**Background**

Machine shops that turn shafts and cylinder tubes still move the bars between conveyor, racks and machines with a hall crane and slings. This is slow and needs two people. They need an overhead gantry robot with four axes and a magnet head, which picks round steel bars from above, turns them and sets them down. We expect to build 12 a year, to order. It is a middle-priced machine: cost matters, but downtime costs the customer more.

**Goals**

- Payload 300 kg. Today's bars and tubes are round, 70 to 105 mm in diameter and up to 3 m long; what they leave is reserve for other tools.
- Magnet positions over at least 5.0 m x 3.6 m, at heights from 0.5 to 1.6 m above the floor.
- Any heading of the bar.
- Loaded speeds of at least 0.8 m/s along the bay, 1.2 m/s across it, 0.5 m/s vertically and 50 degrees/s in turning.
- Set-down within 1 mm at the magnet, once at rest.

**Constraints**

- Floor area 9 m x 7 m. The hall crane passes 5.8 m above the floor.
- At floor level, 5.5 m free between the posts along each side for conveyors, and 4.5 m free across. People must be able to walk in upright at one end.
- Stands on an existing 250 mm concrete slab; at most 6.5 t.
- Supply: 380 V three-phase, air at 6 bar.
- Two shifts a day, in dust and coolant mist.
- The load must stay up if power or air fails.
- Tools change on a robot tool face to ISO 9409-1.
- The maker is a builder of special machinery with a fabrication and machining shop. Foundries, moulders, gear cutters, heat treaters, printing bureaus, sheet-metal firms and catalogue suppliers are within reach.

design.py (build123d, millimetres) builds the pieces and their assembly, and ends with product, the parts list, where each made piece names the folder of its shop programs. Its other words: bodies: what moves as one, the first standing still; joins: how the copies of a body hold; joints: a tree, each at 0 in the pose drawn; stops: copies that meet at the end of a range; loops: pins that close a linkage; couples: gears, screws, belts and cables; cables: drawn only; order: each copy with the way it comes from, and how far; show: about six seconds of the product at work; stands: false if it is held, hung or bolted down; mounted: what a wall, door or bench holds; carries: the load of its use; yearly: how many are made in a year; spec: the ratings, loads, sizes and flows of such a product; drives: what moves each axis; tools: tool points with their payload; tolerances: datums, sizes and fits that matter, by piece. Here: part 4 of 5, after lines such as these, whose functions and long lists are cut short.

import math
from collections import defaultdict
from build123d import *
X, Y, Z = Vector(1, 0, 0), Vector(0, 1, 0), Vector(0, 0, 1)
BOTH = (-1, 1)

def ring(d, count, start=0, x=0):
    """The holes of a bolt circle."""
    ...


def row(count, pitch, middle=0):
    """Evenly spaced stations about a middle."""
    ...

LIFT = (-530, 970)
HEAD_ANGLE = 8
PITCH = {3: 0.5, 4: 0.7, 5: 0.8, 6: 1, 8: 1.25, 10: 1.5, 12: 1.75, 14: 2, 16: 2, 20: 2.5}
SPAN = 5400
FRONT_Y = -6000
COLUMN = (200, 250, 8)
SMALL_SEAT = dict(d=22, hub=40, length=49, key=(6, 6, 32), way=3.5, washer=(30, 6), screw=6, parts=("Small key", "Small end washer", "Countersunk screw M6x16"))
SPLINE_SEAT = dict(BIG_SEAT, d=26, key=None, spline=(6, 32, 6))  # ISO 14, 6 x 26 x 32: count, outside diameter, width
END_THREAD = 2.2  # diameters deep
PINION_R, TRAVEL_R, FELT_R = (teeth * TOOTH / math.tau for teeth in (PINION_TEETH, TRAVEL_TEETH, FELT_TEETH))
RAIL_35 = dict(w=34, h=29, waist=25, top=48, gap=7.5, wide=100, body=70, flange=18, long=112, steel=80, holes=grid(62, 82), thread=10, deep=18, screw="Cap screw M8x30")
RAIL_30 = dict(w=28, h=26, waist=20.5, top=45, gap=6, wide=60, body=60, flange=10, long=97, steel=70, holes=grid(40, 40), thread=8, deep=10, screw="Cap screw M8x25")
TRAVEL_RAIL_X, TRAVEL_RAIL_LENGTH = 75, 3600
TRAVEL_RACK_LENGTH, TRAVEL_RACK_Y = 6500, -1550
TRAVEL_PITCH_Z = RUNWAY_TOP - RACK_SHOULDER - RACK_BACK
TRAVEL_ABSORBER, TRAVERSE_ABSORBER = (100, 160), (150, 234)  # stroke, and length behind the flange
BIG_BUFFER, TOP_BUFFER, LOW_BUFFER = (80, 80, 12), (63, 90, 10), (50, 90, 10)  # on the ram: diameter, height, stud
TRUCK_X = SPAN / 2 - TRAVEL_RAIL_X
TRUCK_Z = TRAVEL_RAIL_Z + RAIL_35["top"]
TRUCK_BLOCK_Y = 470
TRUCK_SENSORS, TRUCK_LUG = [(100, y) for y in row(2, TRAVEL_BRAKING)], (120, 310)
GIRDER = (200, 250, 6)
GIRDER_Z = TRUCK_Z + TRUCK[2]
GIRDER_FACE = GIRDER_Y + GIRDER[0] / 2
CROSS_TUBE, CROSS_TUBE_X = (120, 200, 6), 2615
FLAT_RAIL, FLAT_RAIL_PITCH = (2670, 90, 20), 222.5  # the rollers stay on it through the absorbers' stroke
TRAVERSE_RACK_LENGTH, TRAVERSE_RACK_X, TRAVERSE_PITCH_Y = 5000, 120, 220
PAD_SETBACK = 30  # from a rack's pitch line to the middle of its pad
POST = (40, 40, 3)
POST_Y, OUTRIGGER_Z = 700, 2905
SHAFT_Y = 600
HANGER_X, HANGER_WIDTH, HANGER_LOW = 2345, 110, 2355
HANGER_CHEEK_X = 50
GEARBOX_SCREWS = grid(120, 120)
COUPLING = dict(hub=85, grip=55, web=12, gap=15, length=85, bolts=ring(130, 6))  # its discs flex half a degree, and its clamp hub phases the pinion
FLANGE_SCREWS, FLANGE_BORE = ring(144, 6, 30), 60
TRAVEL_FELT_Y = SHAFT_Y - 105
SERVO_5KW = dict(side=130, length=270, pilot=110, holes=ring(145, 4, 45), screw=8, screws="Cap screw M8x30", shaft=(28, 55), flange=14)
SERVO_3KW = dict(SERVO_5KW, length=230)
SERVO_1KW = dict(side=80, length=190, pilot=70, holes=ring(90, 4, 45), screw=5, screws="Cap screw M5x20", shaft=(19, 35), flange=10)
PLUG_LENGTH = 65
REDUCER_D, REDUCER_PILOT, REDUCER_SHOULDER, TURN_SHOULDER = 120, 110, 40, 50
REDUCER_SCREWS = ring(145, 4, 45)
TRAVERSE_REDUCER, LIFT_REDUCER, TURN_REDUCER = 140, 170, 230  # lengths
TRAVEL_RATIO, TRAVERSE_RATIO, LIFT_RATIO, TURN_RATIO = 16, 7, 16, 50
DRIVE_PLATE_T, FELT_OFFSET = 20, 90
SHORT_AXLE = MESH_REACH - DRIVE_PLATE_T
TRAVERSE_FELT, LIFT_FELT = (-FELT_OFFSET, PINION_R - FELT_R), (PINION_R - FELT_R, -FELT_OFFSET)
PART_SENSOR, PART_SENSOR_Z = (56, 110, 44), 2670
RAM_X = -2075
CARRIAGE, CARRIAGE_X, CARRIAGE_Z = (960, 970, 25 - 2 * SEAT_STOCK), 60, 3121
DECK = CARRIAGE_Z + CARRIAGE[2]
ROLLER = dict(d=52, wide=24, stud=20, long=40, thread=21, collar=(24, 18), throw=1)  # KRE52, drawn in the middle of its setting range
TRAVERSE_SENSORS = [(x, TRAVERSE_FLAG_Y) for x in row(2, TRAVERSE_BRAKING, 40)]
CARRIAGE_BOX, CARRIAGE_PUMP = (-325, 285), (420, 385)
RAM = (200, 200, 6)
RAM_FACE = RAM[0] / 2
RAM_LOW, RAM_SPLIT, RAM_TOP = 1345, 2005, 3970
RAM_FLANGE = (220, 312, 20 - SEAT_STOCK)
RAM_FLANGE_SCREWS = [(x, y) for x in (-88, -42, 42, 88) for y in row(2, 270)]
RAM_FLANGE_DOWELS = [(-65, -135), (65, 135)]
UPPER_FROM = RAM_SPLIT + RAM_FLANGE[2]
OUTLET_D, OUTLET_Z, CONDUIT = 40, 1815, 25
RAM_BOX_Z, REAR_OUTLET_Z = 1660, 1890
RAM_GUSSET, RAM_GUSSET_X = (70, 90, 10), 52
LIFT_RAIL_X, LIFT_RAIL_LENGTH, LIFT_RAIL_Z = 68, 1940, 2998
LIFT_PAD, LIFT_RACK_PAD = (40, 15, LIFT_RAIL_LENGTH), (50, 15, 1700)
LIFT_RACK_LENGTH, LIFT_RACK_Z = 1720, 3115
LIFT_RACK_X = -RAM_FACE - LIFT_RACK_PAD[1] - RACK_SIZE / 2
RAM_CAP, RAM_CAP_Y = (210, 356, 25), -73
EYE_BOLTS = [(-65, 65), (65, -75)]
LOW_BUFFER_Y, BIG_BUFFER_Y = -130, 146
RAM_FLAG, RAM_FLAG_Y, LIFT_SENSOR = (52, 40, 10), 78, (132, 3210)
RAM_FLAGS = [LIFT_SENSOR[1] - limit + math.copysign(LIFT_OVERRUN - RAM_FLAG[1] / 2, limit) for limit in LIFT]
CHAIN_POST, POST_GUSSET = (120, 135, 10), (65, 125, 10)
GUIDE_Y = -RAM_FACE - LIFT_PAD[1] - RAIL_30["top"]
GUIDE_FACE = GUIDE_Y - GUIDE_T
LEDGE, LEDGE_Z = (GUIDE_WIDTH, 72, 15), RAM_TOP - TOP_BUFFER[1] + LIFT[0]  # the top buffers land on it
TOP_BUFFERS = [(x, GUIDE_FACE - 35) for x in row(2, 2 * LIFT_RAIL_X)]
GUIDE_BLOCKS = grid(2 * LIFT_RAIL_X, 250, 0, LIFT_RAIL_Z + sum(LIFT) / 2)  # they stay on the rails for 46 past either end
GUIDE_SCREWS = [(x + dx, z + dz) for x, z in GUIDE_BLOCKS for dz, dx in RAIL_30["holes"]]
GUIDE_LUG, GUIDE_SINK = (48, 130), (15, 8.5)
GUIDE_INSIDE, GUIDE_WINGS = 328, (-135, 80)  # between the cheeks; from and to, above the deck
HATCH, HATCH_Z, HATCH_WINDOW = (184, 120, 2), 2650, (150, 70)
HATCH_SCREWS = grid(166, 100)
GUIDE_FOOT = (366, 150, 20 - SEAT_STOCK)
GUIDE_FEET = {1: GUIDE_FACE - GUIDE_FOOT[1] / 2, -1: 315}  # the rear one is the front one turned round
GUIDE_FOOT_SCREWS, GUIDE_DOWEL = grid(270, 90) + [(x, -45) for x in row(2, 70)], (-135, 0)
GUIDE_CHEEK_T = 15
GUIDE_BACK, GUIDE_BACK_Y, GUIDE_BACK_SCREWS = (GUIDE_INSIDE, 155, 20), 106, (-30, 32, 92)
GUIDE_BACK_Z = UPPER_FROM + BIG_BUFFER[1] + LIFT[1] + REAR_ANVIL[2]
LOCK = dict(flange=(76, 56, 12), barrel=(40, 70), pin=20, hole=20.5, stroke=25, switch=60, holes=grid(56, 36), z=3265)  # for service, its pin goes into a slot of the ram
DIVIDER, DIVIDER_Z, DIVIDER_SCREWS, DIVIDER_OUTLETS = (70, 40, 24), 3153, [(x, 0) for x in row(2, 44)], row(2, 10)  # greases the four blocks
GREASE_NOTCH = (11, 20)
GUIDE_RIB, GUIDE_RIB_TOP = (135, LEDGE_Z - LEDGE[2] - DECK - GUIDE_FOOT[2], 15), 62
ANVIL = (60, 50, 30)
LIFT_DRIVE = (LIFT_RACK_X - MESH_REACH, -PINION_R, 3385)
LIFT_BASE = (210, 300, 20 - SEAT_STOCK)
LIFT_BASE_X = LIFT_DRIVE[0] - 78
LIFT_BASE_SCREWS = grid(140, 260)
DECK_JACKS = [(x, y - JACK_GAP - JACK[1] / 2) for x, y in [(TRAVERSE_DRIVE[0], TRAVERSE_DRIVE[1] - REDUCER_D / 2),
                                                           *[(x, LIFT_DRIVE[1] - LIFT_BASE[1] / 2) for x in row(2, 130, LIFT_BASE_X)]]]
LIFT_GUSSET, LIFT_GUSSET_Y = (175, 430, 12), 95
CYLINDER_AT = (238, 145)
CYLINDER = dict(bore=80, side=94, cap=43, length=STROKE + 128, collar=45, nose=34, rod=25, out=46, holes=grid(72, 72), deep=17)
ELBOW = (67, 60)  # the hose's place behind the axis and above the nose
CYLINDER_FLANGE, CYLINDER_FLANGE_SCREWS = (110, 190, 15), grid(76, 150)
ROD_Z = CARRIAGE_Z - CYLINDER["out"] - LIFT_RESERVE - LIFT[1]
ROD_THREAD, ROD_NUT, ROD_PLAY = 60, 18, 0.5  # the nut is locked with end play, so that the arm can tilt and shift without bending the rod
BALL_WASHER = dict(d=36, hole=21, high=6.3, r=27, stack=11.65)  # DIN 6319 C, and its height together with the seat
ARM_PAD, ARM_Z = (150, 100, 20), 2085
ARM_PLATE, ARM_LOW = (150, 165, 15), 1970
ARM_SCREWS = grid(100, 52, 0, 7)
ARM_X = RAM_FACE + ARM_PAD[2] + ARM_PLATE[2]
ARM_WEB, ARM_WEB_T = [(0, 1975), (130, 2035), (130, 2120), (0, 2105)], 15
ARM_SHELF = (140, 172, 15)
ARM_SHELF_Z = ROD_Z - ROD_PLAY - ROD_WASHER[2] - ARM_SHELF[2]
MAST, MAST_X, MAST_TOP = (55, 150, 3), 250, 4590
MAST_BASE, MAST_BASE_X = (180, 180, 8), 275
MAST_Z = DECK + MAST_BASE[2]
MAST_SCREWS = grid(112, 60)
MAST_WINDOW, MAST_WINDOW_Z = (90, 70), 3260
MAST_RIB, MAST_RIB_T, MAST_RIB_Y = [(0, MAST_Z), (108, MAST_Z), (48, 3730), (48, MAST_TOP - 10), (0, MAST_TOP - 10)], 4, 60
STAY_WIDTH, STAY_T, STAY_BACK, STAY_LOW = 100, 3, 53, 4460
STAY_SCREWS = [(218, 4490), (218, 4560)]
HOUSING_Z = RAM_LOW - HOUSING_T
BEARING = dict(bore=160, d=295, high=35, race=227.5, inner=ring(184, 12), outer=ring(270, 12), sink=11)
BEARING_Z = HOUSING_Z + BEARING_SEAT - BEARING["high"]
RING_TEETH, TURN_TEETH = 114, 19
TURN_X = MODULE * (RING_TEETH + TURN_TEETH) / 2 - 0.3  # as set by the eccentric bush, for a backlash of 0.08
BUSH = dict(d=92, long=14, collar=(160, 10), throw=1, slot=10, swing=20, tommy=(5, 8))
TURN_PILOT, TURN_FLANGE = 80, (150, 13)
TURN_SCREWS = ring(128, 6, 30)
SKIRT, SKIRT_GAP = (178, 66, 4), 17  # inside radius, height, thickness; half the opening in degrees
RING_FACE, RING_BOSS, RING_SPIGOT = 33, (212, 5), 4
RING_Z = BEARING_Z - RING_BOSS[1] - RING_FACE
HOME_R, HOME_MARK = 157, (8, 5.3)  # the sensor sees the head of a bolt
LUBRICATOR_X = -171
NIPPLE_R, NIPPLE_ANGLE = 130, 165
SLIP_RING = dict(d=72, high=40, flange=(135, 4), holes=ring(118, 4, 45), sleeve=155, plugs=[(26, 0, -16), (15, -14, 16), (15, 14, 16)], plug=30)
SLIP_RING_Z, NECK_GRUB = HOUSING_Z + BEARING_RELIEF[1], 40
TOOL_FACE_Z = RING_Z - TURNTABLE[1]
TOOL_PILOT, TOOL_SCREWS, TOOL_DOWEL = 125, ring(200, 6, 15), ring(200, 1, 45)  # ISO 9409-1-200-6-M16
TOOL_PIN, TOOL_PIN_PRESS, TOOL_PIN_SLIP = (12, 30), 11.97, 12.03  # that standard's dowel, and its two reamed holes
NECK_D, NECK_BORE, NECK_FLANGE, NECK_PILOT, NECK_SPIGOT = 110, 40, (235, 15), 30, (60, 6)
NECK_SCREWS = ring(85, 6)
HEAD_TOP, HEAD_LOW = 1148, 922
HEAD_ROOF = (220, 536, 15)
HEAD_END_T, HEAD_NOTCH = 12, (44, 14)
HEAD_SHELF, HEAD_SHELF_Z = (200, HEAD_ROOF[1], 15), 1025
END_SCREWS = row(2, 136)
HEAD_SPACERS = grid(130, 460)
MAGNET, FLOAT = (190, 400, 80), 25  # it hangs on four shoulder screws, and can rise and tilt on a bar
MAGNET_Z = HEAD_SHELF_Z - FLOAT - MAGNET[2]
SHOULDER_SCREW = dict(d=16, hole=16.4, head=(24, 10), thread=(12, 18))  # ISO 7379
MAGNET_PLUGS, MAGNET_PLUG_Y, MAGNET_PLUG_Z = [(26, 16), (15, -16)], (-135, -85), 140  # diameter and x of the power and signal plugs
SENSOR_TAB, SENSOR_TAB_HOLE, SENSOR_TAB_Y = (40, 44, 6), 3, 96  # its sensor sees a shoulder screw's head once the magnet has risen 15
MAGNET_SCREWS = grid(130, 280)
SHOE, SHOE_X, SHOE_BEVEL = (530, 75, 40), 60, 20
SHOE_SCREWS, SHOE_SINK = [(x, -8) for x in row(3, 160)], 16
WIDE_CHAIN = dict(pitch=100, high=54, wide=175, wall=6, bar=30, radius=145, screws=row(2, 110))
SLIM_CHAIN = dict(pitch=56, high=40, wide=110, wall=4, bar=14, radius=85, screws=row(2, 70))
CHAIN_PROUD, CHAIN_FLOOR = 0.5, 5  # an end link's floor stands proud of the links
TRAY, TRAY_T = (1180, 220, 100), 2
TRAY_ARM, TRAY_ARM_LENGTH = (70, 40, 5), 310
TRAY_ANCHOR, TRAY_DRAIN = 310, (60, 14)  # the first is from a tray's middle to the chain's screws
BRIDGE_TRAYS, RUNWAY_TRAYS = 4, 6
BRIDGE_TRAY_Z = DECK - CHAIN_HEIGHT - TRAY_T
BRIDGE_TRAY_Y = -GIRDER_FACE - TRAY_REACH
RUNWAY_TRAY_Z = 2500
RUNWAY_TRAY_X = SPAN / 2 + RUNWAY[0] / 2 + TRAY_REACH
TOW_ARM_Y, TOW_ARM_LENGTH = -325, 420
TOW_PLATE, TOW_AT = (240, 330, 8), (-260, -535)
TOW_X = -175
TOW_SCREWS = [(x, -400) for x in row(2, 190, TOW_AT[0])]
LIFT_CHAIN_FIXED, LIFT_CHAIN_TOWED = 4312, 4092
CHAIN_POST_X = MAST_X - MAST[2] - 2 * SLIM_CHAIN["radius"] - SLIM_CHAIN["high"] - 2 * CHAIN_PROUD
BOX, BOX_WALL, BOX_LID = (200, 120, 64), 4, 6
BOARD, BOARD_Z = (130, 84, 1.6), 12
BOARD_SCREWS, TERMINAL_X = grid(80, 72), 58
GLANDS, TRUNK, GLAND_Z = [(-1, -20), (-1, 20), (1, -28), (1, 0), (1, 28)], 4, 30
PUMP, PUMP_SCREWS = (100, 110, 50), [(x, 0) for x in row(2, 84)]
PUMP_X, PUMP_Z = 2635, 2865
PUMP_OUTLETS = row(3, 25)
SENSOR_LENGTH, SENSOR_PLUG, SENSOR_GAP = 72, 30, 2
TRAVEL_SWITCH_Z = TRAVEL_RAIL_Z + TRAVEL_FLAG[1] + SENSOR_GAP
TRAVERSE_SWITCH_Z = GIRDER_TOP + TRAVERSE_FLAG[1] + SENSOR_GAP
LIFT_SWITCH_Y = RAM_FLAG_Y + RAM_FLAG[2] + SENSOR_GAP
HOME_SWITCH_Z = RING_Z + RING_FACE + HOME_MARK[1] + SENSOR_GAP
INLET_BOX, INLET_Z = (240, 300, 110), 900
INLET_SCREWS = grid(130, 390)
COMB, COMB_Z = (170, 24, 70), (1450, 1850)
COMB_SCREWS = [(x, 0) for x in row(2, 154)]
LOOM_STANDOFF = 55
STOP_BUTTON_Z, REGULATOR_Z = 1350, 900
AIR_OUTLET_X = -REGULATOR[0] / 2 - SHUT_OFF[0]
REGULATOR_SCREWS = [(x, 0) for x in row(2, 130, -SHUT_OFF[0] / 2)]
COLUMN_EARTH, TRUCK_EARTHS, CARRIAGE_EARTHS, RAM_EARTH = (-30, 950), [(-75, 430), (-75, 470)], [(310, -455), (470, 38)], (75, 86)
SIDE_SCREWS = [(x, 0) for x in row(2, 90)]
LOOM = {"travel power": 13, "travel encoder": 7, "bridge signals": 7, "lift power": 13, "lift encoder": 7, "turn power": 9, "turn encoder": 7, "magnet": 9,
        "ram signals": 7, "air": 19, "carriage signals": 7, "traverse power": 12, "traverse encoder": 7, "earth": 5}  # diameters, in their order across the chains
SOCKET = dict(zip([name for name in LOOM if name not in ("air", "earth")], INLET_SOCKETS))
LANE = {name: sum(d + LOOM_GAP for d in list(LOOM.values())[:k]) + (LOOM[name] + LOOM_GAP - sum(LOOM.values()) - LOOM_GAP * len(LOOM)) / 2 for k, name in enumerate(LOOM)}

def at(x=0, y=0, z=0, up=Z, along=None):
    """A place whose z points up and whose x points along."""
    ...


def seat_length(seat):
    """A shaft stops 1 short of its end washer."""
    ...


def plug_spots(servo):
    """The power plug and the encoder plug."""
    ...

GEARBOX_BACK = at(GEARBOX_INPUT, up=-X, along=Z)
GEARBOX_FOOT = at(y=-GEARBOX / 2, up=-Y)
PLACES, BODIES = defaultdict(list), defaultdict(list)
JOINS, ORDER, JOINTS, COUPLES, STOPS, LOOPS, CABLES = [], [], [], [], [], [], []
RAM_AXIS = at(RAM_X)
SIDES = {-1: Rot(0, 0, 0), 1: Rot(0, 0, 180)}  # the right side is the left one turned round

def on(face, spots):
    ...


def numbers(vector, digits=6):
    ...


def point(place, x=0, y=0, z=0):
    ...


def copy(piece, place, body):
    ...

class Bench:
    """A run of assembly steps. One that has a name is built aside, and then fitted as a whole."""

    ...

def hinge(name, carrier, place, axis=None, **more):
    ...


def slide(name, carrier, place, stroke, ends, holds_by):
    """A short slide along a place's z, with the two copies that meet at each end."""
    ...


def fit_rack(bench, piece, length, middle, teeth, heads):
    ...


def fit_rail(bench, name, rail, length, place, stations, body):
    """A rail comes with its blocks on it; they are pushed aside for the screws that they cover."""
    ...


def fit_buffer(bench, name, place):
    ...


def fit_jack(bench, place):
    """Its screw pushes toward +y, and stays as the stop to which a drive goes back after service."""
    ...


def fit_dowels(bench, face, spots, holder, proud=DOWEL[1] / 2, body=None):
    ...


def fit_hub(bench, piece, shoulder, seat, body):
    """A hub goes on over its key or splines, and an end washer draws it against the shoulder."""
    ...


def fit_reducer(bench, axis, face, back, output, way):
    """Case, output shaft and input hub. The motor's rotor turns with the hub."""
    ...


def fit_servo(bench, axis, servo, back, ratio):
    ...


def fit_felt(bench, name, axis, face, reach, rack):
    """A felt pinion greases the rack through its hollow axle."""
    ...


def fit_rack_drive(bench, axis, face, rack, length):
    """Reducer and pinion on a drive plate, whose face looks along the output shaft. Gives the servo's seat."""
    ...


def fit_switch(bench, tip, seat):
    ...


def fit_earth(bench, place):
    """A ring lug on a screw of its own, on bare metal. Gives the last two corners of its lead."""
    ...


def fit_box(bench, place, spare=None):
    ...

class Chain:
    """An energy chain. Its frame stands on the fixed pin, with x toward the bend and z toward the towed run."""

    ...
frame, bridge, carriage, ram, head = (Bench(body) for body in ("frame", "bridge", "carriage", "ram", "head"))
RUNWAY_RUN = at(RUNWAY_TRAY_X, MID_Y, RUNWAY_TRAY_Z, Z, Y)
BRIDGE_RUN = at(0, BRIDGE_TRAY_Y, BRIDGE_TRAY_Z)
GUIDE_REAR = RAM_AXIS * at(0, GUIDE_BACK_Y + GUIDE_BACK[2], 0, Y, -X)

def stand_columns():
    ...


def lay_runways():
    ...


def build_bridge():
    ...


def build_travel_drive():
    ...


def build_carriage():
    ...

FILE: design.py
def build_ram():
    upper, top = Bench("ram", "upper ram"), RAM_TOP + RAM_CAP[2]
    tube = upper.put("Upper ram", RAM_AXIS * at(z=UPPER_FROM))
    upper.weld("Upper flange", RAM_AXIS * at(z=RAM_SPLIT), tube, -Z)
    cap = upper.weld("Ram cap", RAM_AXIS * at(z=RAM_TOP), tube)
    post = upper.weld("Chain post", RAM_AXIS * at(CHAIN_POST_X, 0, top + CHAIN_POST[1] / 2, -X, -Y), cap, Z)
    upper.weld("Post rib", RAM_AXIS * at(CHAIN_POST_X - CHAIN_POST[2] - POST_GUSSET[0] / 2, POST_GUSSET[2] / 2, top + POST_GUSSET[1] / 2, -Y), cap + post, Z)
    rails = row(2, 2 * LIFT_RAIL_X)
    upper.weld("Lift rail pad", [RAM_AXIS * at(x, -RAM_FACE - LIFT_PAD[1] / 2, LIFT_RAIL_Z - LIFT_PAD[2] / 2, Z, -X) for x in rails], tube, -Y)
    upper.weld("Lift rack pad", RAM_AXIS * at(-RAM_FACE - LIFT_RACK_PAD[1] / 2, PAD_SETBACK, LIFT_RACK_Z - LIFT_RACK_PAD[2] / 2, Z, Y), tube, -X)
    upper.weld("Arm pad", RAM_AXIS * at(RAM_FACE, 0, ARM_Z, X), tube)
    flags = [RAM_AXIS * at(RAM_FACE + RAM_FLAG[0] / 2, RAM_FLAG_Y + (1 - way) * RAM_FLAG[2] / 2, z, way * Y) for way, z in zip(BOTH, RAM_FLAGS)]
    upper.weld("Ram flag", flags, tube, X)
    fit_dowels(upper, RAM_AXIS * at(z=RAM_SPLIT, up=-Z), [(x, -y) for x, y in RAM_FLANGE_DOWELS], "Upper flange-1")
    upper.put("Eye bolt", on(RAM_AXIS * at(z=top), EYE_BOLTS))
    for x in rails:
        stations = sorted({z - LIFT_RAIL_Z for _, z in GUIDE_BLOCKS})
        fit_rail(upper, "Lift", RAIL_30, LIFT_RAIL_LENGTH, RAM_AXIS * at(x, -RAM_FACE - LIFT_PAD[1], LIFT_RAIL_Z, -Y, Z), stations, "carriage")
    fit_rack(upper, "Lift rack", LIFT_RACK_LENGTH, (RAM_X + LIFT_RACK_X, 0, LIFT_RACK_Z), -Y, -X)
    high = [fit_buffer(upper, "Top buffer", RAM_AXIS * at(x, y, RAM_TOP, -Z)) for x, y in TOP_BUFFERS]
    low = fit_buffer(upper, "Low buffer", RAM_AXIS * at(0, LOW_BUFFER_Y, UPPER_FROM))
    fit_buffer(upper, "Buffer", RAM_AXIS * at(0, BIG_BUFFER_Y, UPPER_FROM))
    STOPS.extend([{"joint": "lift", "at": LIFT[0], "between": [high[0], "Guide ledge-1"]}, {"joint": "lift", "at": LIFT[1], "between": [low, "Buffer lug-1"]}])

    guide, face, deck = Bench("carriage", "ram guide"), RAM_AXIS * at(0, GUIDE_FACE, 0, -Y), RAM_AXIS * at(z=DECK)
    feet = [deck * at(0, y, 0, Z, way * X) for way, y in GUIDE_FEET.items()]
    plate = guide.put("Guide plate", RAM_AXIS * at(0, GUIDE_Y, DECK, -Y))
    foot = guide.weld("Guide foot", feet[0], plate, -Y)
    rib = guide.weld("Guide rib", RAM_AXIS * at(GUIDE_RIB[2] / 2, GUIDE_FACE, DECK + GUIDE_FOOT[2], -X, -Y), plate + foot, -Y)
    guide.weld("Guide ledge", RAM_AXIS * at(0, GUIDE_FACE - LEDGE[1] / 2, LEDGE_Z - LEDGE[2]), plate + rib, -Y)
    cheeks = guide.weld("Guide cheek", [deck * at(x, up=X) for x in row(2, GUIDE_INSIDE + GUIDE_CHEEK_T, -GUIDE_CHEEK_T / 2)], plate + foot, Z, 400)
    guide.weld("Guide foot", feet[1], cheeks, -Z)
    guide.weld("Buffer lug", RAM_AXIS * at(0, GUIDE_Y + ANVIL[1] / 2, UPPER_FROM + LOW_BUFFER[1] + LIFT[1]), plate, Y)
    guide.put("Hatch", face * Pos(0, HATCH_Z))
    guide.put("Cap screw M5x12", on(face * Pos(0, HATCH_Z, HATCH[2]), HATCH_SCREWS))
    upper.fit(guide, Y * -ANVIL[1], Z * -1500)
    upper.put("Cap screw M8x25", on(face * Pos(0, 0, -GUIDE_SINK[1]), GUIDE_SCREWS), travel=200, body="carriage")
    back = Bench("carriage", "guide back")
    wall = back.put("Guide back", GUIDE_REAR * at(0, DECK, 0, -Z, -X))
    back.weld("Rear buffer lug", RAM_AXIS * at(0, BIG_BUFFER_Y, GUIDE_BACK_Z, -Z), wall)
    lock = GUIDE_REAR * Pos(0, LOCK["z"])
    pair = back.unit(lock, {"Lock pin": "ram lock", "Lock housing": None})
    back.put("Cap screw M8x25", on(lock * Pos(0, 0, LOCK["flange"][2]), LOCK["holes"]))
    slide("ram lock", "carriage", lock * at(up=-Z), LOCK["stroke"], (pair, pair), pair)
    back.put("Grease divider", GUIDE_REAR * Pos(0, DIVIDER_Z))
    back.put("Cap screw M6x40", on(GUIDE_REAR * Pos(0, DIVIDER_Z, DIVIDER[2]), DIVIDER_SCREWS))
    upper.fit(back, Y * 40, Z * 400, Y * 400)
    for side in BOTH:
        screws = [deck * at(side * (GUIDE_INSIDE / 2 + GUIDE_CHEEK_T), GUIDE_BACK_Y + GUIDE_BACK[2] / 2, z, side * X) for z in GUIDE_BACK_SCREWS]
        upper.put("Countersunk screw M10x30", screws, body="carriage")
    ram.fit(upper, Z * 1600)
    carriage.put("Cap screw M16x40", [place for foot in feet for place in on(foot * Pos(0, 0, GUIDE_FOOT[2]), GUIDE_FOOT_SCREWS)])

    drive, face = Bench("carriage", "lift drive"), RAM_AXIS * at(*LIFT_DRIVE, X)
    seat = RAM_AXIS * at(LIFT_BASE_X, LIFT_DRIVE[1], DECK)
    base = drive.put("Lift base", seat)
    wall = drive.weld("Lift upright", face, base, Z)
    ribs = [RAM_AXIS * at(LIFT_DRIVE[0], y - LIFT_GUSSET[2] / 2, DECK + LIFT_BASE[2], Y, -X) for y in row(2, 2 * LIFT_GUSSET_Y, LIFT_DRIVE[1])]
    drive.weld("Lift gusset", ribs, base + wall, -X)
    fit_servo(drive, "lift", SERVO_5KW, fit_rack_drive(drive, "lift", face, PLACES["Lift rack"][0], LIFT_REDUCER) * Rot(0, 0, 90), LIFT_RATIO)
    fit_felt(drive, "lift felt", "lift", face * Pos(*LIFT_FELT, DRIVE_PLATE_T), SHORT_AXLE, PLACES["Lift rack"][0])
    carriage.fit(drive, Y * -15, X * -150, Z * 900)
    carriage.put("Cap screw M16x40", on(seat * Pos(0, 0, LIFT_BASE[2]), LIFT_BASE_SCREWS))
    for place in on(deck, DECK_JACKS[1:]):
        fit_jack(carriage, place)
    carriage.put("Tow plate", deck * Pos(*TOW_AT))
    carriage.put("Cap screw M10x30", on(deck * Pos(0, 0, TOW_PLATE[2]), TOW_SCREWS))

    lower = Bench("ram", "lower ram")
    plate = lower.put("Housing plate", RAM_AXIS * at(z=HOUSING_Z))
    tube = lower.weld("Lower ram", RAM_AXIS * at(z=RAM_LOW), plate)
    lower.weld("Lower flange", RAM_AXIS * at(z=RAM_SPLIT - RAM_FLANGE[2]), tube)
    for turn in SIDES.values():
        ribs = [RAM_AXIS * turn * at(x + RAM_GUSSET[2] / 2, -RAM_FACE, RAM_LOW, -X, -Y) for x in row(2, 2 * RAM_GUSSET_X)]
        lower.weld("Ram gusset", ribs, plate + tube, -Plane(turn).y_dir)
    lower.weld("Skirt", RAM_AXIS * at(z=HOUSING_Z - SKIRT[1]) * Rot(0, 0, SKIRT_GAP), plate, -Z)
    hood = lower.weld("Pinion hood", RAM_AXIS * at(TURN_X, 0, HOUSING_Z - SKIRT[1]), plate, -Z)
    lower.weld("Hood floor", RAM_AXIS * at(TURN_X, 0, HOUSING_Z - SKIRT[1] - SKIRT[2]), hood, -Z)
    lower.put("Grommet", RAM_AXIS * at(RAM_FACE, 0, OUTLET_Z, X))
    lower.put("Grommet", RAM_AXIS * at(0, RAM_FACE, REAR_OUTLET_Z, Y))
    ram.fit(lower, Z * -300)
    ram.put("Cap screw M12x35", on(RAM_AXIS * at(z=RAM_SPLIT - RAM_FLANGE[2], up=-Z), RAM_FLANGE_SCREWS))


def build_balance():
    arm, face = Bench("ram", "balance arm"), RAM_AXIS * at(ARM_X, 0, ARM_Z, X)
    plate = arm.put("Arm plate", face * Pos(0, 0, -ARM_PLATE[2]))
    web = arm.weld("Arm web", RAM_AXIS * at(ARM_X, ARM_WEB_T / 2, ARM_Z, -Y), plate, X)
    arm.weld("Arm shelf", RAM_AXIS * at(ARM_X + ARM_SHELF[0] / 2, (ARM_WEB_T + ARM_SHELF[1]) / 2, ARM_SHELF_Z), plate + web, Y)
    ram.fit(arm, X * 200)
    ram.put("Cap screw M12x30", on(face, ARM_SCREWS), travel=200)
    seat, rod = RAM_AXIS * at(*CYLINDER_AT, CARRIAGE_Z), RAM_AXIS * at(*CYLINDER_AT)
    under = seat * at(z=-CYLINDER_FLANGE[2], up=-Z)
    ram.put("Washer M20", rod * at(z=ARM_SHELF_Z + ARM_SHELF[2]))
    carriage.step([copy("Balance cylinder", seat, "carriage"), copy("Piston rod", rod * at(z=ROD_Z), "ram")], Z, 2100)
    carriage.put("Cap screw M10x30", on(under, CYLINDER["holes"]))
    nut = rod * at(z=ARM_SHELF_Z - BALL_WASHER["stack"], up=-Z)
    ram.put("Conical seat", rod * at(z=ARM_SHELF_Z, up=-Z))
    ram.put("Spherical washer", nut)
    ram.put("Nut M20x1.5", nut)
    ram.put("Thin nut M20x1.5", nut * Pos(0, 0, ROD_NUT))
    mast, base = Bench("carriage", "chain mast"), RAM_AXIS * at(MAST_BASE_X, 0, DECK)
    foot = mast.put("Mast base", base)
    trough = mast.weld("Mast", RAM_AXIS * at(MAST_X, 0, MAST_Z, -X, Z), foot, Z)
    mast.weld("Mast rib", [RAM_AXIS * at(MAST_X, y + MAST_RIB_T / 2, MAST_Z, -Y) for y in row(2, 2 * MAST_RIB_Y)], foot + trough, X)
    mast.put("Edge trim", RAM_AXIS * at(MAST_X, 0, MAST_WINDOW_Z, -X, Z))
    mast.put("Cylinder stay", seat * Pos(0, 0, CYLINDER["length"]), Y)
    mast.put("Cap screw M6x16", [RAM_AXIS * at(x, MAST[1] / 2 + STAY_T, z, Y) for x, z in STAY_SCREWS])
    mast.put("Lock nut M6", [RAM_AXIS * at(x, MAST[1] / 2 - MAST[2], z, -Y) for x, z in STAY_SCREWS], travel=40)
    carriage.fit(mast, Z * 1700)
    carriage.put("Cap screw M10x30", on(base * Pos(0, 0, MAST_BASE[2]), MAST_SCREWS))
    carriage.put("Cap screw M10x16", on(seat * Pos(0, 0, CYLINDER["length"] + STAY_T), CYLINDER["holes"]))


def build_head():
    turned = RAM_AXIS * Rot(0, 0, HEAD_ANGLE)
    ram.step([copy("Slewing outer ring", RAM_AXIS * at(z=BEARING_Z), "ram"), copy("Slewing inner ring", turned * at(z=BEARING_Z), "head")], -Z, 150)
    ram.put("Cap screw M10x40", on(RAM_AXIS * at(z=BEARING_Z + BEARING["sink"], up=-Z), BEARING["outer"]))
    ram.put("Grease nipple", on(RAM_AXIS * at(z=RAM_LOW), ring(2 * NIPPLE_R, 1, NIPPLE_ANGLE)), travel=30)
    ram.step([copy("Slip ring", RAM_AXIS * at(z=SLIP_RING_Z), "ram"), copy("Slip ring rotor", turned * at(z=SLIP_RING_Z), "head")], -Z, 200)
    ram.put("Cap screw M5x12", on(RAM_AXIS * at(z=SLIP_RING_Z - SLIP_RING["flange"][1], up=-Z), SLIP_RING["holes"]))
    gear = Bench("head", "ring gear")
    gear.put("Ring gear", turned * at(z=RING_Z))
    gear.put("Hex bolt M8x16", turned * at(0, HOME_R, RING_Z + RING_FACE))
    head.fit(gear, Z * -150)
    head.put("Turntable", turned * at(z=RING_Z, up=-Z))
    tool = turned * at(z=TOOL_FACE_Z, up=-Z)
    head.put("Cap screw M10x70", on(tool * Pos(0, 0, -BEARING["sink"]), BEARING["inner"]))
    JOINS.append([*head.put("Tool dowel", on(tool * Pos(0, 0, -TOOL_PIN[1] / 2), TOOL_DOWEL)), "Turntable-1", "press"])

    ram.put("Eccentric bush", RAM_AXIS * at(TURN_X, BUSH["throw"], RAM_LOW))
    drive, face, ratio = Bench("ram", "turn drive"), RAM_AXIS * at(TURN_X, 0, RAM_LOW + BUSH["collar"][1], -Z), RING_TEETH / TURN_TEETH
    output, back = face * Rot(0, 0, ratio * HEAD_ANGLE), face * Pos(0, 0, -TURN_REDUCER) * Rot(0, 0, -90)
    fit_reducer(drive, "turn", face, back, output, Z)
    pinion = fit_hub(drive, "Turn pinion", output * Pos(0, 0, TURN_SHOULDER), SMALL_SEAT, "turn pinion")
    hinge("turn pinion", "ram", face)
    COUPLES.append({"follows": "turn pinion", "drive": "turn", "ratio": ratio, "between": [pinion, "Ring gear-1"]})
    ram.fit(drive, Z * 150, X * 300)
    ram.put("Cap screw M8x30", on(face * at(z=-TURN_FLANGE[1], up=-Z), TURN_SCREWS), travel=260)
    fit_servo(ram, "turn", SERVO_1KW, back, TURN_RATIO)
    ram.put("Lubricator", RAM_AXIS * at(LUBRICATOR_X, 0, RAM_LOW))

    neck = Bench("head", "neck")
    neck.weld("Neck flange", tool, neck.put("Neck", tool))
    head.fit(neck, Z * -150)
    head.put("Hex bolt M16x35", on(tool * Pos(0, 0, NECK_FLANGE[1]), TOOL_SCREWS))  # a spanner reaches them over the roof, so the head comes off in one
    head.put("Set screw M8x35", tool * at(0, 0.05 - NECK_D / 2, NECK_GRUB, -Y))
    box = Bench("head", "head box")
    roof = box.put("Head roof", turned * at(z=HEAD_TOP - HEAD_ROOF[2]))
    ends = [turned * turn * at(0, -HEAD_ROOF[1] / 2, HEAD_LOW, -Y) for turn in SIDES.values()]
    for end in ends:
        box.weld("Head end", end, roof)
    head.fit(box, Z * -200)
    head.put("Cap screw M10x30", on(turned * at(z=HEAD_TOP - HEAD_ROOF[2], up=-Z), NECK_SCREWS), travel=260)
    lifter, top = Bench("float", "magnet"), turned * at(z=HEAD_SHELF_Z + HEAD_SHELF[2])
    magnet, carrier = lifter.put("Magnet", turned * at(z=MAGNET_Z)), Bench("head", "head shelf")
    shelf, (x, y) = carrier.put("Head shelf", turned * at(z=HEAD_SHELF_Z)), MAGNET_SCREWS[-1]
    tab = top * at(x, SENSOR_TAB_Y, SENSOR_TAB[1] / 2, -Y)
    carrier.weld("Sensor tab", tab, shelf, Z)
    reach = y - SHOULDER_SCREW["head"][0] / 2 - SENSOR_GAP - SENSOR_TAB_Y
    fit_switch(carrier, tab * Pos(0, SENSOR_TAB_HOLE, -reach), reach + SENSOR_TAB[2])
    lifter.fit(carrier, Z * 200)
    screws = lifter.put("Shoulder screw", on(turned * at(z=MAGNET_Z + MAGNET[2]), MAGNET_SCREWS))
    slide("float", "head", top, FLOAT, (screws[:1] + shelf, magnet + shelf), "load")
    for side in BOTH:
        shoe = turned * at(side * SHOE_X, 0, MAGNET_Z, -Z, -side * Y)
        lifter.put("Pole shoe", shoe)
        lifter.put("Cap screw M10x40", on(shoe * Pos(0, 0, SHOE[2] - SHOE_SINK), SHOE_SCREWS))
    head.put("Head spacer", on(turned * at(z=HEAD_SHELF_Z + HEAD_SHELF[2]), HEAD_SPACERS), -Z, 260)
    head.fit(lifter, Z * -200)
    head.put("Cap screw M10x120", on(turned * at(z=HEAD_TOP), HEAD_SPACERS))
    for end in ends:
        head.put("Cap screw M6x25", on(end * Pos(0, HEAD_SHELF_Z + HEAD_SHELF[2] / 2 - HEAD_LOW, HEAD_END_T), [(x, 0) for x in END_SCREWS]))


stand_columns()
lay_runways()
build_bridge()
build_travel_drive()
build_carriage()
build_ram()
build_balance()
build_head()

# ---- Sensors, junction boxes, grease pumps and the supply
SEATED_SWITCH = point(PLACES["Proximity switch"][0], z=SENSOR_LENGTH + SENSOR_PLUG)
TRAVEL_SWITCHES = [fit_switch(bridge, at(TRUCK_X - x, y, TRAVEL_SWITCH_Z), GIRDER_Z - TRAVEL_SWITCH_Z) for x, y in TRUCK_SENSORS]
TRAVERSE_SWITCHES = [fit_switch(carriage, RAM_AXIS * at(x, y, TRAVERSE_SWITCH_Z), DECK - TRAVERSE_SWITCH_Z) for x, y in TRAVERSE_SENSORS]
LIFT_SWITCH = fit_switch(carriage, RAM_AXIS * at(LIFT_SENSOR[0], LIFT_SWITCH_Y, LIFT_SENSOR[1], Y), GUIDE_REAR.position.Y - LIFT_SWITCH_Y)
HOME_SWITCH = fit_switch(ram, RAM_AXIS * at(0, HOME_R, HOME_SWITCH_Z), RAM_LOW - HOME_SWITCH_Z)
SLIP_PLUGS = [point(RAM_AXIS, x, y, SLIP_RING_Z + SLIP_RING["high"] + SLIP_RING["plug"]) for _, x, y in SLIP_RING["plugs"]]
BOXES = {"bridge": at(CROSS_TUBE_X, 0, GIRDER_Z + CROSS_TUBE[1], Z, -Y), "carriage": RAM_AXIS * at(*CARRIAGE_BOX, DECK, Z, Y), "ram": RAM_AXIS * at(0, RAM_FACE, RAM_BOX_Z, Y, Z)}
PUMPS = {side: turn * at(-PUMP_X, -GIRDER_FACE, PUMP_Z, -Y) for side, turn in SIDES.items()} | {0: RAM_AXIS * at(*CARRIAGE_PUMP, DECK, Z, -X)}
SUPPLY_FRONT, SUPPLY_SIDE = at(SPAN / 2, FRONT_Y - COLUMN[1] / 2, 0, -Y), at((SPAN + COLUMN[0]) / 2, FRONT_Y, 0, X)


def fit_services():
    fit_box(bridge, BOXES["bridge"], spare=GLANDS[1])
    fit_box(carriage, BOXES["carriage"])
    fit_box(ram, BOXES["ram"], spare=GLANDS[1])
    for side, place in PUMPS.items():
        bench = bridge if side else carriage
        bench.put("Grease pump", place)
        bench.put("Cap screw M6x60", on(place * Pos(0, 0, PUMP[2]), PUMP_SCREWS))
    for piece, face, z, spots in (("Inlet box", SUPPLY_FRONT, INLET_Z, INLET_SCREWS), ("Air regulator", SUPPLY_SIDE, REGULATOR_Z, REGULATOR_SCREWS)):
        frame.put(piece, face * Pos(0, z))
        frame.put("Cap screw M6x16", on(face * Pos(0, z, 3), spots))
    frame.unit(SUPPLY_SIDE * Pos(0, STOP_BUTTON_Z), {"Stop station": None, "Stop button": None})
    frame.put("Cap screw M6x16", on(SUPPLY_SIDE * Pos(0, STOP_BUTTON_Z, 3), SIDE_SCREWS))
    for z in COMB_Z:
        frame.put("Cable clamp", SUPPLY_FRONT * Pos(0, z))
        frame.put("Cap screw M6x80", on(SUPPLY_FRONT * Pos(0, z, COMB[2]), COMB_SCREWS))


fit_services()
EARTHS = [fit_earth(frame, SUPPLY_SIDE * at(*COLUMN_EARTH, along=-X)),
          *[fit_earth(bridge, at(TRUCK_X - x, -y, GIRDER_Z)) for x, y in TRUCK_EARTHS],
          *[fit_earth(carriage, RAM_AXIS * at(x, y, DECK, Z, -X)) for x, y in CARRIAGE_EARTHS],
          fit_earth(ram, RAM_AXIS * at(*RAM_EARTH, RAM_TOP + RAM_CAP[2]) * Rot(0, 0, -111))]
CHAINS = {
    "travel": Chain("travel", "Chain", WIDE_CHAIN, 35, RUNWAY_RUN * at(TRAY_ANCHOR - TRAY[0] / 2, 0, TRAY_T), (TRAY_T, TRAY_ARM[2]), (0, TOW_ARM_Y, 0), 1, frame, bridge),
    "traverse": Chain("traverse", "Chain", WIDE_CHAIN, 27, BRIDGE_RUN * at(TRAY_ANCHOR - TRAY[0] / 2, 0, TRAY_T, Z, -X), (TRAY_T, 0), (RAM_X + TOW_X, 0, 0), -1, bridge, carriage),
    "lift": Chain("lift", "Slim chain", SLIM_CHAIN, 19, RAM_AXIS * at(MAST_X - MAST[2], 0, LIFT_CHAIN_FIXED, -X, Z), (MAST[2], 0), (0, 0, LIFT_CHAIN_TOWED), 1, carriage, ram),
}


# ================================================================ Cables, hose and grease lines


def run(body, d, *corners, origin=Location()):
    """A way of straights through the corners, which are rounded to five diameters."""
    spots = [corner if isinstance(corner, Vector) else point(origin, *corner) for corner in corners]
    legs = [b - a for a, b in zip(spots, spots[1:])]
    way = [(spots[0], legs[0])]
    for spot, before, after in zip(spots[1:], legs, legs[1:]):
        reach = min(max(5 * d * math.tan(math.radians(before.get_angle(after)) / 2), d), 0.49 * before.length, 0.49 * after.length)
        way += [(spot - before.normalized() * reach, before), (spot + after.normalized() * reach, after)]
    return [[body, numbers(spot, 2), numbers(heading.normalized(), 3)] for spot, heading in [*way, (spots[-1], legs[-1])]]


def cable(d, through, finish="black rubber"):
    CABLES.append({"d": d, "finish": finish, "through": through})


def earth(through):
    cable(LOOM["earth"], through, "#9db51f plastic")


def into_plug(name, servo, reach):
    """The last two corners of a motor's power or encoder cable."""
    axis, kind = name.split()
    plug = PLACES[axis.capitalize() + " servo"][0] * Pos(*plug_spots(servo)[kind == "encoder"], 5 - servo["length"])
    return point(plug, z=-reach), point(plug)


def into_box(body, gland):
    """Through a gland, and down to its terminal on the board."""
    side, y = GLANDS[gland]
    return [point(BOXES[body], side * x, y, z) for x, z in ((BOX[0] / 2 + 72, GLAND_Z), (BOX[0] / 2 - 18, GLAND_Z), (TERMINAL_X, BOARD_Z + BOARD[2] + 4))]


def out_of_ram(x, y, gland):
    """Through the ram's rear grommet, and down into its box."""
    corners = into_box("ram", gland)
    return (x, y, REAR_OUTLET_Z), (x, corners[0].Y + 8, REAR_OUTLET_Z), corners[0] - Z * 20, *corners[1:]


def from_inlet(name):
    """From its socket up the column, along the runway's tray and through the travel chain. The loom bends as widely as its hose."""
    d, lane = LOOM[name], LANE[name]
    x, y, tray, floor = SPAN / 2 + lane, SUPPLY_FRONT.position.Y - LOOM_STANDOFF, RUNWAY_TRAY_X + lane, RUNWAY_TRAY_Z + TRAY_T + d / 2 + 1
    chain = CHAINS["travel"].places[0].position
    start = [(x, y, INLET_Z - INLET_BOX[1] / 2 + 2)]
    if name in SOCKET:
        socket = point(SUPPLY_FRONT, SOCKET[name][0], start[0][2], SOCKET[name][1])
        start = [socket, socket + Z * 60, (x, y, socket.Z + INLET_BOX[1] - 70)]
    if name == "air":
        outlet = point(SUPPLY_SIDE, AIR_OUTLET_X, REGULATOR_Z, 35)
        start = [outlet, (outlet.X, y - 95, outlet.Z), (outlet.X, y - 95, outlet.Z + 200), (x, y - 95, outlet.Z + 320), (x, y, COMB_Z[0] - 100)]
    rise = [(x, y, COMB_Z[1] + 70), (tray, y, floor - 200), (tray, y, floor), (tray, chain.Y - 250, floor), (tray, chain.Y - 100, chain.Z), (tray, chain.Y - 40, chain.Z)]
    return run("frame", LOOM["air"], *start, *rise) + CHAINS["travel"].lane(-lane)


def off_travel_chain(name):
    end = CHAINS["travel"].places[-1]
    start = point(end, WIDE_CHAIN["pitch"] + 30, -LANE[name])
    return start, Vector(start.X, BRIDGE_TRAY_Y - LANE[name], start.Z)


def along_bridge(name, *corners):
    """Into the bridge's tray, and through the traverse chain."""
    d, chain = LOOM[name], CHAINS["traverse"].places[0].position
    floor, mouth = BRIDGE_TRAY_Z + TRAY_T + d / 2 + 1, BRIDGE_TRAYS * TRAY[0] / 2
    along = [(x, BRIDGE_TRAY_Y - LANE[name], z) for x, z in ((mouth, corners[-1].Z), (mouth - 150, floor), (chain.X + 250, floor), (chain.X + 100, chain.Z), (chain.X + 40, chain.Z))]
    return run("bridge", LOOM["air"], *corners, *along) + CHAINS["traverse"].lane(LANE[name])


def to_carriage(name):
    return from_inlet(name) + along_bridge(name, *off_travel_chain(name))


def lay_bridge_cables():
    for name, x, y in (("travel power", 2800, 540), ("travel encoder", 2775, 515)):
        d, (start, corner), (behind, plug) = LOOM[name], off_travel_chain(name), into_plug(name, SERVO_5KW, 140)
        z, turn = OUTRIGGER_Z + POST[0] / 2 + d / 2 + 0.5, 130 + plug.X
        cable(d, from_inlet(name) + run("bridge", d, start, corner, (x, corner.Y, corner.Z), (x, -GIRDER_FACE, z), (x, y, z), (turn, y, z), (turn, POST_Y + 100, z), behind + Z * 190, behind, plug))
    start, corner = off_travel_chain("bridge signals")
    gland = into_box("bridge", TRUNK)
    level = gland[0].Z
    cable(7, from_inlet("bridge signals") + run("bridge", 7, start, corner, (2740, corner.Y, corner.Z), (2740, -GIRDER_FACE, level), (2740, gland[0].Y, level), *gland))
    for plug, number in zip(TRAVEL_SWITCHES, (2, 0)):
        gland = into_box("bridge", number)
        cable(5, run("bridge", 5, plug, plug + Z * 70, (plug.X, gland[0].Y, level), *gland))
    plug, gland = point(PLACES["Part sensor"][0], PART_SENSOR[0] / 2, 35, PART_SENSOR[2] / 2), into_box("bridge", 3)
    x, outer, inner, z, under = 2440, -GIRDER_FACE - 8, GIRDER[0] - GIRDER_FACE + 8, GIRDER_Z + 45, GIRDER_Z - 8
    cable(5, run("bridge", 5, plug, plug + X * 100, (300, outer, z), (x, outer, z), (x, outer, under), (x, inner, under), (x, inner, level), (gland[0].X, inner, level), *gland[1:]))
    start, stud = off_travel_chain("earth")[0], point(SUPPLY_FRONT, INLET_BOX[0] / 2 - 28, COLUMN_EARTH[1], LOOM_STANDOFF)
    before, lug = EARTHS[0]
    earth(run("frame", 5, lug, before, (stud.X + 70, before.Y, stud.Z), stud + X * 70, stud, (stud.X, stud.Y, INLET_Z - INLET_BOX[1] / 2 + 2)))
    before, lug = EARTHS[1]
    earth(from_inlet("earth") + run("bridge", 5, start, start - Y * 35, (start.X, start.Y - 35, lug.Z), before, lug))
    button, box = point(SUPPLY_SIDE, 0, STOP_BUTTON_Z - 54, 20), point(SUPPLY_FRONT, INLET_BOX[0] / 2 - 38, INLET_Z + 100, LOOM_STANDOFF)
    cable(7, run("frame", 7, button, button - Z * 80, box + Vector(110, 0, 100), box + X * 110, box, box - Z * (98 + INLET_BOX[1] / 2)), "yellow rubber")

def lay_carriage_cables():
    low, high, mast, inside = DECK + 22, DECK + 85, MAST_X - MAST[2] - CHAIN_PROUD - SLIM_CHAIN["high"] / 2, CHAIN_POST_X + CHAIN_PROUD + SLIM_CHAIN["high"] / 2

    def spread(name):
        return LANE[name] - LANE["air"]

    def aisle(name):
        return TOW_X + 285 + spread(name)

    def onto_deck(name, *corners):
        y, z = BRIDGE_TRAY_Y - LANE[name], CHAINS["traverse"].places[-1].position.Z
        return run("carriage", LOOM[name], (TOW_X + 10, y, z), (TOW_X + 55, y, z), (TOW_X + 130, y, low), (aisle(name), y, low), *corners, origin=RAM_AXIS)

    def over_deck(name, *corners):
        return to_carriage(name) + onto_deck(name, *corners)

    def front(name, x):
        y = -400 - spread(name)
        return (aisle(name), y, low), (x, y, low)

    def down_ram(d, y, *corners):
        return CHAINS["lift"].lane(y) + run("ram", d, (inside, y, RAM_TOP + 65), *corners, origin=RAM_AXIS)

    def conduit(y):
        top = into_plug("turn power", SERVO_1KW, 170)[0]
        return (RAM_FACE + 25, y, OUTLET_Z), Vector(top.X, y, top.Z), Vector(top.X, y, top.Z - 125)

    cable(CONDUIT, run("ram", CONDUIT, (RAM_FACE - 2 * RAM[2], 0, OUTLET_Z), *conduit(0), origin=RAM_AXIS), "black plastic")  # it sheathes the turn motor's two leads
    power = into_plug("lift power", SERVO_5KW, 0)[1] + X * PLUG_LENGTH  # this plug is swivelled to face the reducer
    behind, plug = into_plug("lift encoder", SERVO_5KW, 45)
    for name, y, corners in (("lift power", -375, [power + X * 85, power]), ("lift encoder", -361, [(-430, -180, plug.Z), Vector(behind.X, -180, plug.Z), behind, plug])):
        cable(LOOM[name], over_deck(name, (aisle(name), y, low), (-230, y, low), *corners))
    for name in ("traverse power", "traverse encoder"):
        above, plug = into_plug(name, SERVO_3KW, 90)
        x, y = plug.X - RAM_X, front(name, 0)[0][1]
        cable(LOOM[name], over_deck(name, *front(name, 250), (330, y, low + 20), (x, y, low + 20), (x, -300, low + 20), (x, -170, high), (x, -70, high), (x, -70, above.Z), above, plug))
    for name, x, y in (("turn power", 410, -27), ("turn encoder", 424, -9), ("magnet", 438, 9), ("ram signals", 452, 27)):
        way = over_deck(name, *front(name, x), (x, y, low), (MAST_X + 80, y, MAST_WINDOW_Z - 15), (mast, y, MAST_WINDOW_Z - 15), (mast, y, LIFT_CHAIN_FIXED - 70))
        if name == "magnet":
            way += down_ram(LOOM[name], y, (inside, y, RAM_SPLIT + 600), SLIP_PLUGS[0] + Z * 1000, SLIP_PLUGS[0])
        elif name == "ram signals":
            way += down_ram(LOOM[name], y, (inside, y, REAR_OUTLET_Z + 300), (9, 40, REAR_OUTLET_Z + 150), *out_of_ram(9, 40, TRUNK))
        else:
            above, plug = into_plug(name, SERVO_1KW, 18)
            side = math.copysign(6, plug.Y)
            way += down_ram(LOOM[name], y, (inside, y, OUTLET_Z + 250), (30, side, OUTLET_Z + 120), (30, side, OUTLET_Z), *conduit(side), above, plug)
        cable(LOOM[name], way)
    port = CYLINDER_AT[0], CYLINDER_AT[1] + ELBOW[0]
    cable(LOOM["air"], over_deck("air", *front("air", 515), (515, 310, low), (390, 310, DECK + 150), (*port, DECK + 150), (*port, DECK + 20)), "#2f7fc0 plastic")
    (before, lug), y = EARTHS[2], CARRIAGE_EARTHS[1][1]
    corner = Vector(before.X, *list(off_travel_chain("earth")[1])[1:])
    earth(along_bridge("earth", lug, before, (corner.X, corner.Y, lug.Z), corner) + onto_deck("earth", *front("earth", 235), *EARTHS[3]))
    way = run("carriage", 5, *EARTHS[4][::-1], (MAST_X + 80, y, MAST_WINDOW_Z - 15), (mast, y, MAST_WINDOW_Z - 15), (mast, y, LIFT_CHAIN_FIXED - 70), origin=RAM_AXIS)
    earth(way + down_ram(5, y, *EARTHS[5]))
    gland, edge = into_box("carriage", TRUNK), CARRIAGE[1] / 2 - 7
    cable(7, over_deck("carriage signals", *front("carriage signals", 530), (530, edge, low), Vector(gland[0].X, edge, gland[0].Z), *gland[1:]))
    left, right = TRAVERSE_SWITCHES
    gland = into_box("carriage", 2)
    cable(5, run("carriage", 5, left, left + Z * 50, left + Vector(0, 60, 50), (left.X, gland[0].Y, gland[0].Z), *gland))
    gland, y = into_box("carriage", 3), edge - 11
    cable(5, run("carriage", 5, right, right + Z * 50, right + Vector(0, 60, 50), (right.X, y, gland[0].Z), (gland[0].X, y, gland[0].Z), *gland[1:]))
    gland, y, z = into_box("carriage", 0), 280, DECK + 100
    cable(5, run("carriage", 5, LIFT_SWITCH, (LIFT_SENSOR[0], y, LIFT_SENSOR[1]), (0, y, LIFT_SENSOR[1]), (-130, y, z), (-245, y, z), Vector(gland[0].X, gland[0].Y, z), *gland, origin=RAM_AXIS))
    gland, plug = into_box("carriage", 1), point(PLACES["Lock housing"][0], LOCK["barrel"][0], 0, LOCK["switch"])
    cable(5, run("carriage", 5, plug, plug - X * 200, (gland[0].X, gland[0].Y, plug.Z), *gland))


def lay_wrist_cables():
    """The slip ring parts the magnet's lead and those of its two sensors."""
    gland = into_box("ram", 0)
    cable(5, run("ram", 5, HOME_SWITCH, HOME_SWITCH + Z * 40, *gland))
    for plug, x, number in zip(SLIP_PLUGS[1:], (-9, 0), (2, 3)):
        cable(5, run("ram", 5, plug, plug + Z * 200, (x, plug.Y, plug.Z + 300), *out_of_ram(x, plug.Y, number), origin=RAM_AXIS))
    turned, top, level = RAM_AXIS * Rot(0, 0, HEAD_ANGLE), SLIP_RING_Z - SLIP_RING["high"], MAGNET_Z + MAGNET_PLUG_Z
    for d, (_, x) in zip((LOOM["magnet"], 5), MAGNET_PLUGS):
        down = run("head", d, (x / 3, -4, top), (x / 3, -4, HEAD_TOP), origin=turned)
        cable(d, down + run("float", d, (x / 3, -4, level + 70), (x, -4, level), (x, MAGNET_PLUG_Y[1], level), origin=turned))
    x, z = MAGNET_SCREWS[-1][0], SEATED_SWITCH.Z
    cable(5, run("head", 5, (0, 8, top), (0, 8, z + 45), (45, 8, z + 45), (x, -45, z + 45), (x, -45, z), SEATED_SWITCH, origin=turned))


def lay_grease_lines():
    def outlet(side, k):
        return point(PUMPS[side], PUMP[0] / 2 + 10, PUMP_OUTLETS[k], PUMP[2] / 2)

    for side in BOTH:
        z, cap, felt = TRUCK_Z - 9, TRUCK_BLOCK_Y - RAIL_35["long"] / 2 + 8, TRAVEL_PITCH_Z - FELT_R
        block, hanger = side * (TRUCK_X - RAIL_35["body"] / 2 + 1), side * HANGER_X
        near, far, third = (outlet(side, k) for k in range(3))
        lines = [(near, (side * 2505, near.Y, near.Z), (side * 2505, side * cap, z), (block, side * cap, z)),
                 (far, (side * 2490, far.Y, far.Z), (side * 2490, far.Y, z), (side * 2490, -side * cap, z), (block, -side * cap, z)),
                 (third, (side * 2475, third.Y, third.Z), (side * 2475, third.Y, z), (side * 2475, SHAFT_Y + 80, z), (hanger, SHAFT_Y + 80, z), (hanger, TRAVEL_FELT_Y, z),
                  (hanger, TRAVEL_FELT_Y, felt), (hanger + side * (HANGER_CHEEK_X - 14), TRAVEL_FELT_Y, felt))]
        for line in lines:
            cable(4, run("bridge", 4, *line), "white plastic")
    first, second, third = (outlet(0, k) for k in range(3))
    traverse, lift = (point(axle, z=-14) for axle in PLACES["Short felt axle"])
    inlet = point(GUIDE_REAR, 0, DIVIDER_Z, DIVIDER[2])
    lines = [(first, (-200, first.Y, first.Z), (-200, 180, first.Z), (-200, 150, lift.Z), (-375, 150, lift.Z), (-375, lift.Y, lift.Z), lift),
             (second, (0, second.Y, second.Z), (0, inlet.Y + 75, second.Z), inlet + Y * 35, inlet),
             (third, Vector(traverse.X, third.Y, third.Z), Vector(traverse.X, traverse.Y, DECK + 40), traverse)]
    cheek, cap, y = GUIDE_INSIDE / 2 - GREASE_NOTCH[0] / 2, (RAIL_30["long"] + RAIL_30["steel"]) / 4, GUIDE_Y + RAIL_30["top"] / 2
    for (x, z), port in zip(GUIDE_BLOCKS, 2 * DIVIDER_OUTLETS):  # each to the end cap that faces the other block
        side, start, end, behind = math.copysign(1, x), DIVIDER_Z + port, z - math.copysign(cap, port), inlet.Y - 6
        lines.append(((side * DIVIDER[0] / 2, behind, start), (side * cheek, behind, start), (side * cheek, y + 50, start), (side * cheek, y, end), (x + side * (RAIL_30["body"] / 2 - 1), y, end)))
    for line in lines:
        cable(4, run("carriage", 4, *line, origin=RAM_AXIS), "white plastic")


lay_bridge_cables()
lay_carriage_cables()
lay_wrist_cables()
lay_grease_lines()


# ================================================================ Pieces

S355, S235, DC01, C45 = "structural steel S355", "mild steel S235", "steel DC01", "steel C45"
GREY, PALE, GREEN, DARK, BLACK, BLACKENED = "#9da0a3 paint", "#d2d3d5 paint", "#86b814 paint", "#394044 paint", "black paint", "blackened steel"
MADE = {
    (S355, GREY): ["Floor plate", "Foot plate", "Foot gusset", "Foot tab", "Column", "Supply column", "Cap plate", "Seat plate", "Joint pad", "Joint plate", "Brace", "Tie",
                   "Runway tube", "Runway cap", "Keel", "Keel cap", "Rail pad", "Travel rack pad", "Stop block", "Travel flag", "Tray arm", "Loom arm", "Truck plate", "Truck gusset", "Truck bumper", "Girder", "Girder cap", "Cross tube",
                   "Rail riser", "Traverse rack pad", "Tow arm", "Outrigger pad", "Outrigger", "Guard post", "Guard rail", "Bracket backing", "Hanger pad", "Cradle pad", "Hanger plate", "Cradle plate",
                   "Hanger cheek", "Cradle cheek", "Cradle shelf", "Torque tube", "Tube stub", "Tube flange", "Stop pad", "Traverse flag", "Striker", "Drive plate", "Cylinder flange"],
    (S355, PALE): ["Tray tab", "Bracket slider", "Bracket foot", "Carriage plate", "Tow plate", "Lift base", "Lift upright", "Lift gusset", "Mast base", "Mast rib"],
    (S355, GREEN): ["Guide plate", "Guide foot", "Guide rib", "Buffer lug", "Upper ram", "Lower ram", "Upper flange", "Lower flange", "Lift rail pad", "Lift rack pad", "Ram cap",
                    "Chain post", "Post rib", "Ram flag", "Ram gusset", "Arm pad", "Housing plate", "Guide ledge", "Guide cheek", "Guide back", "Rear buffer lug"],
    (S355, BLACK): ["Arm plate", "Arm web", "Arm shelf", "Neck", "Neck flange"],
    (S355, DARK): ["Head roof", "Head end", "Head shelf", "Sensor tab"],
    (S355, BLACKENED): ["Drive spacer", "Head spacer", "Turntable"],
    (S235, GREEN): ["Skirt", "Pinion hood", "Hood floor"],
    (S235, "zinc steel"): ["Pole shoe"],
    (DC01, PALE): ["Tray", "Mast", "Rating plate"],
    (DC01, BLACK): ["Hatch", "Cylinder stay"],
    (C45, BLACKENED): ["Roller block", "Jack block", "Eccentric bush", "End washer", "Small end washer", "Ring gear"],
    ("alloy steel 42CrMo4", BLACKENED): ["Pinion shaft"],
    ("case-hardening steel 16MnCr5", BLACKENED): ["Travel pinion", "Pinion", "Turn pinion"],
    ("FR4", "green plastic"): ["Sensor board"],
}
PIECES = {name: {"folder": name.lower().replace(" ", "_"), "material": material, "finish": finish} for (material, finish), names in MADE.items() for name in names}


def threads(d, spots, face, depth, pitch=None, male=False):
    """Threads that run from a face into -z."""
    return [{"male": male, "d": d, "pitch": pitch or PITCH[d], "from": numbers(point(face, *spot)), "to": numbers(point(face, *spot, -depth))} for spot in spots]


def stud(d, top, length, pitch=None):
    return threads(d, [(0, 0)], at(z=top), length, pitch, male=True)


def buy(name, *parts):
    """A bought unit: each part is (piece, material, finish, grams, threads)."""
    for piece, material, finish, grams, *tapped in parts:
        PIECES[piece] = {"bought": name, "material": material, "finish": finish, "grams": grams} | ({"threads": sum(tapped, [])} if any(tapped) else {})


def end_thread(seat, shoulder):
    return threads(seat["screw"], [(0, 0)], at(z=shoulder + seat_length(seat)), END_THREAD * seat["screw"])


def buy_drive(axis, servo, motor, motor_grams, reducer, reducer_grams, ends, back, *tapped):
    buy(motor, (axis + " servo", "aluminium and electrical steel", "#26282b paint", motor_grams[0]), (axis + " servo rotor", "steel", "steel", motor_grams[1]))
    buy(reducer, (axis + " reducer", "steel", "#74777a paint" if axis == "Travel" else PALE, reducer_grams[0], threads(servo["screw"], servo["holes"], back * Pos(0, 0, 20), 20), *tapped),
        (axis + " reducer output", "steel", "steel", reducer_grams[1], ends), (axis + " reducer input", "steel", "steel", reducer_grams[2]))


MOTOR = "AC servo motor {} kW, 400 V, {} N m at 3000 rpm, with 24 V brake of {} N m and multi-turn absolute encoder"
TORQUE_5KW, TORQUE_3KW, TORQUE_1KW = 15.9, 9.55, 3.18
buy_drive("Travel", SERVO_5KW, MOTOR.format(5, TORQUE_5KW, 28), (13000, 5400), "right-angle planetary gearbox 16:1, through shaft 40, clamp hub input, 400 N m, 1000 in an emergency stop", (27000, 6400, 600),
          [], GEARBOX_BACK, threads(12, GEARBOX_SCREWS, GEARBOX_FOOT, 30))
buy_drive("Traverse", SERVO_3KW, MOTOR.format(3, TORQUE_3KW, 16), (9500, 4500), "planetary reducer 120, 7:1, splined shaft, clamp hub input, 250 N m", (8000, 2800, 550),
          end_thread(SPLINE_SEAT, REDUCER_SHOULDER), at(z=-TRAVERSE_REDUCER), threads(8, REDUCER_SCREWS, at(), 18))
buy_drive("Lift", SERVO_5KW, MOTOR.format(5, TORQUE_5KW, 28), (13000, 5400), "planetary reducer 120, 16:1, high-torque, splined shaft, clamp hub input, 380 N m, 600 accelerating, 1100 in an emergency stop", (9000, 4000, 550),
          end_thread(SPLINE_SEAT, REDUCER_SHOULDER), at(z=-LIFT_REDUCER), threads(8, REDUCER_SCREWS, at(), 18))
buy_drive("Turn", SERVO_1KW, MOTOR.format(1, TORQUE_1KW, 4), (2900, 1400), "planetary reducer 105, 50:1, clamp hub input, 160 N m", (8000, 3500, 380),
          end_thread(SMALL_SEAT, TURN_SHOULDER), at(z=-TURN_REDUCER))
buy(f"profile rail and carriage 35, flanged, {TRAVEL_RAIL_LENGTH} long, 49.5 kN", ("Travel rail", "bearing steel", "ground steel", 22700),
    ("Travel block", "bearing steel", "ground steel", 1560, threads(10, RAIL_35["holes"], at(z=RAIL_35["top"]), RAIL_35["deep"])))
buy(f"profile rail and carriage 30, standard, {LIFT_RAIL_LENGTH} long, 38.7 kN", ("Lift rail", "bearing steel", "ground steel", 8700),
    ("Lift block", "bearing steel", "ground steel", 880, threads(8, RAIL_30["holes"], at(z=RAIL_30["top"]), RAIL_30["deep"])))
buy(f"flat guideway 90 x 20 x {FLAT_RAIL[0]}, hardened, ground and waxed", ("Flat rail", "bearing steel", "brass", 37300))
buy(f"helical rack module 3, 29 x 29 x {TRAVEL_RACK_LENGTH}, hardened, a matched run of seven lengths", ("Travel rack", C45, BLACKENED, 36800))
buy(f"helical rack module 3, 29 x 29 x {TRAVERSE_RACK_LENGTH}, hardened, a matched run of five lengths", ("Traverse rack", C45, BLACKENED, 28300))
buy(f"helical rack module 3, 29 x 29 x {LIFT_RACK_LENGTH}, hardened", ("Lift rack", C45, BLACKENED, 9700))
buy("stud track roller KRE52 with eccentric collar, sealed needle bearing", ("Track roller", "bearing steel", "ground steel", 490, stud(20, ROLLER["long"], ROLLER["thread"], 1.5)))
buy("wiper and oiler for a flat guideway 20 thick", ("Rail oiler", "PA6", "black plastic", 110))
buy("single-flex steel disc coupling 170, clamp hub 40, 800 N m", ("Coupling hub", "steel", BLACKENED, 3400), ("Disc pack", "spring steel", "steel", 700),
    ("Coupling flange", "steel", BLACKENED, 2250, threads(10, FLANGE_SCREWS, at(z=COUPLING["length"]), COUPLING["length"] - COUPLING["grip"] - COUPLING["gap"])))
for name, (stroke, _), joules, grams in (("Travel", TRAVEL_ABSORBER, 3700, 3400), ("Traverse", TRAVERSE_ABSORBER, 5600, 4600)):
    buy(f"self-compensating hydraulic shock absorber, body 64, stroke {stroke}, {joules} J, with square flange and return spring",
        (name + " absorber", "steel", BLACKENED, grams), (name + " absorber rod", "steel", "chrome", 1300))
buy("flanged locking bolt 20, stroke 25, with a detent at both ends and 24 V PNP position switch", ("Lock housing", "steel", "zinc steel", 720), ("Lock pin", "hardened steel", "steel", 400))
buy("progressive grease divider, four outlets", ("Grease divider", "steel", "zinc steel", 450))
buy("slip ring, three rings 400 V 20 A and six rings 24 V 2 A, with keyed plugs", ("Slip ring", "aluminium", "anodised aluminium", 600), ("Slip ring rotor", "PA6", "black plastic", 300))
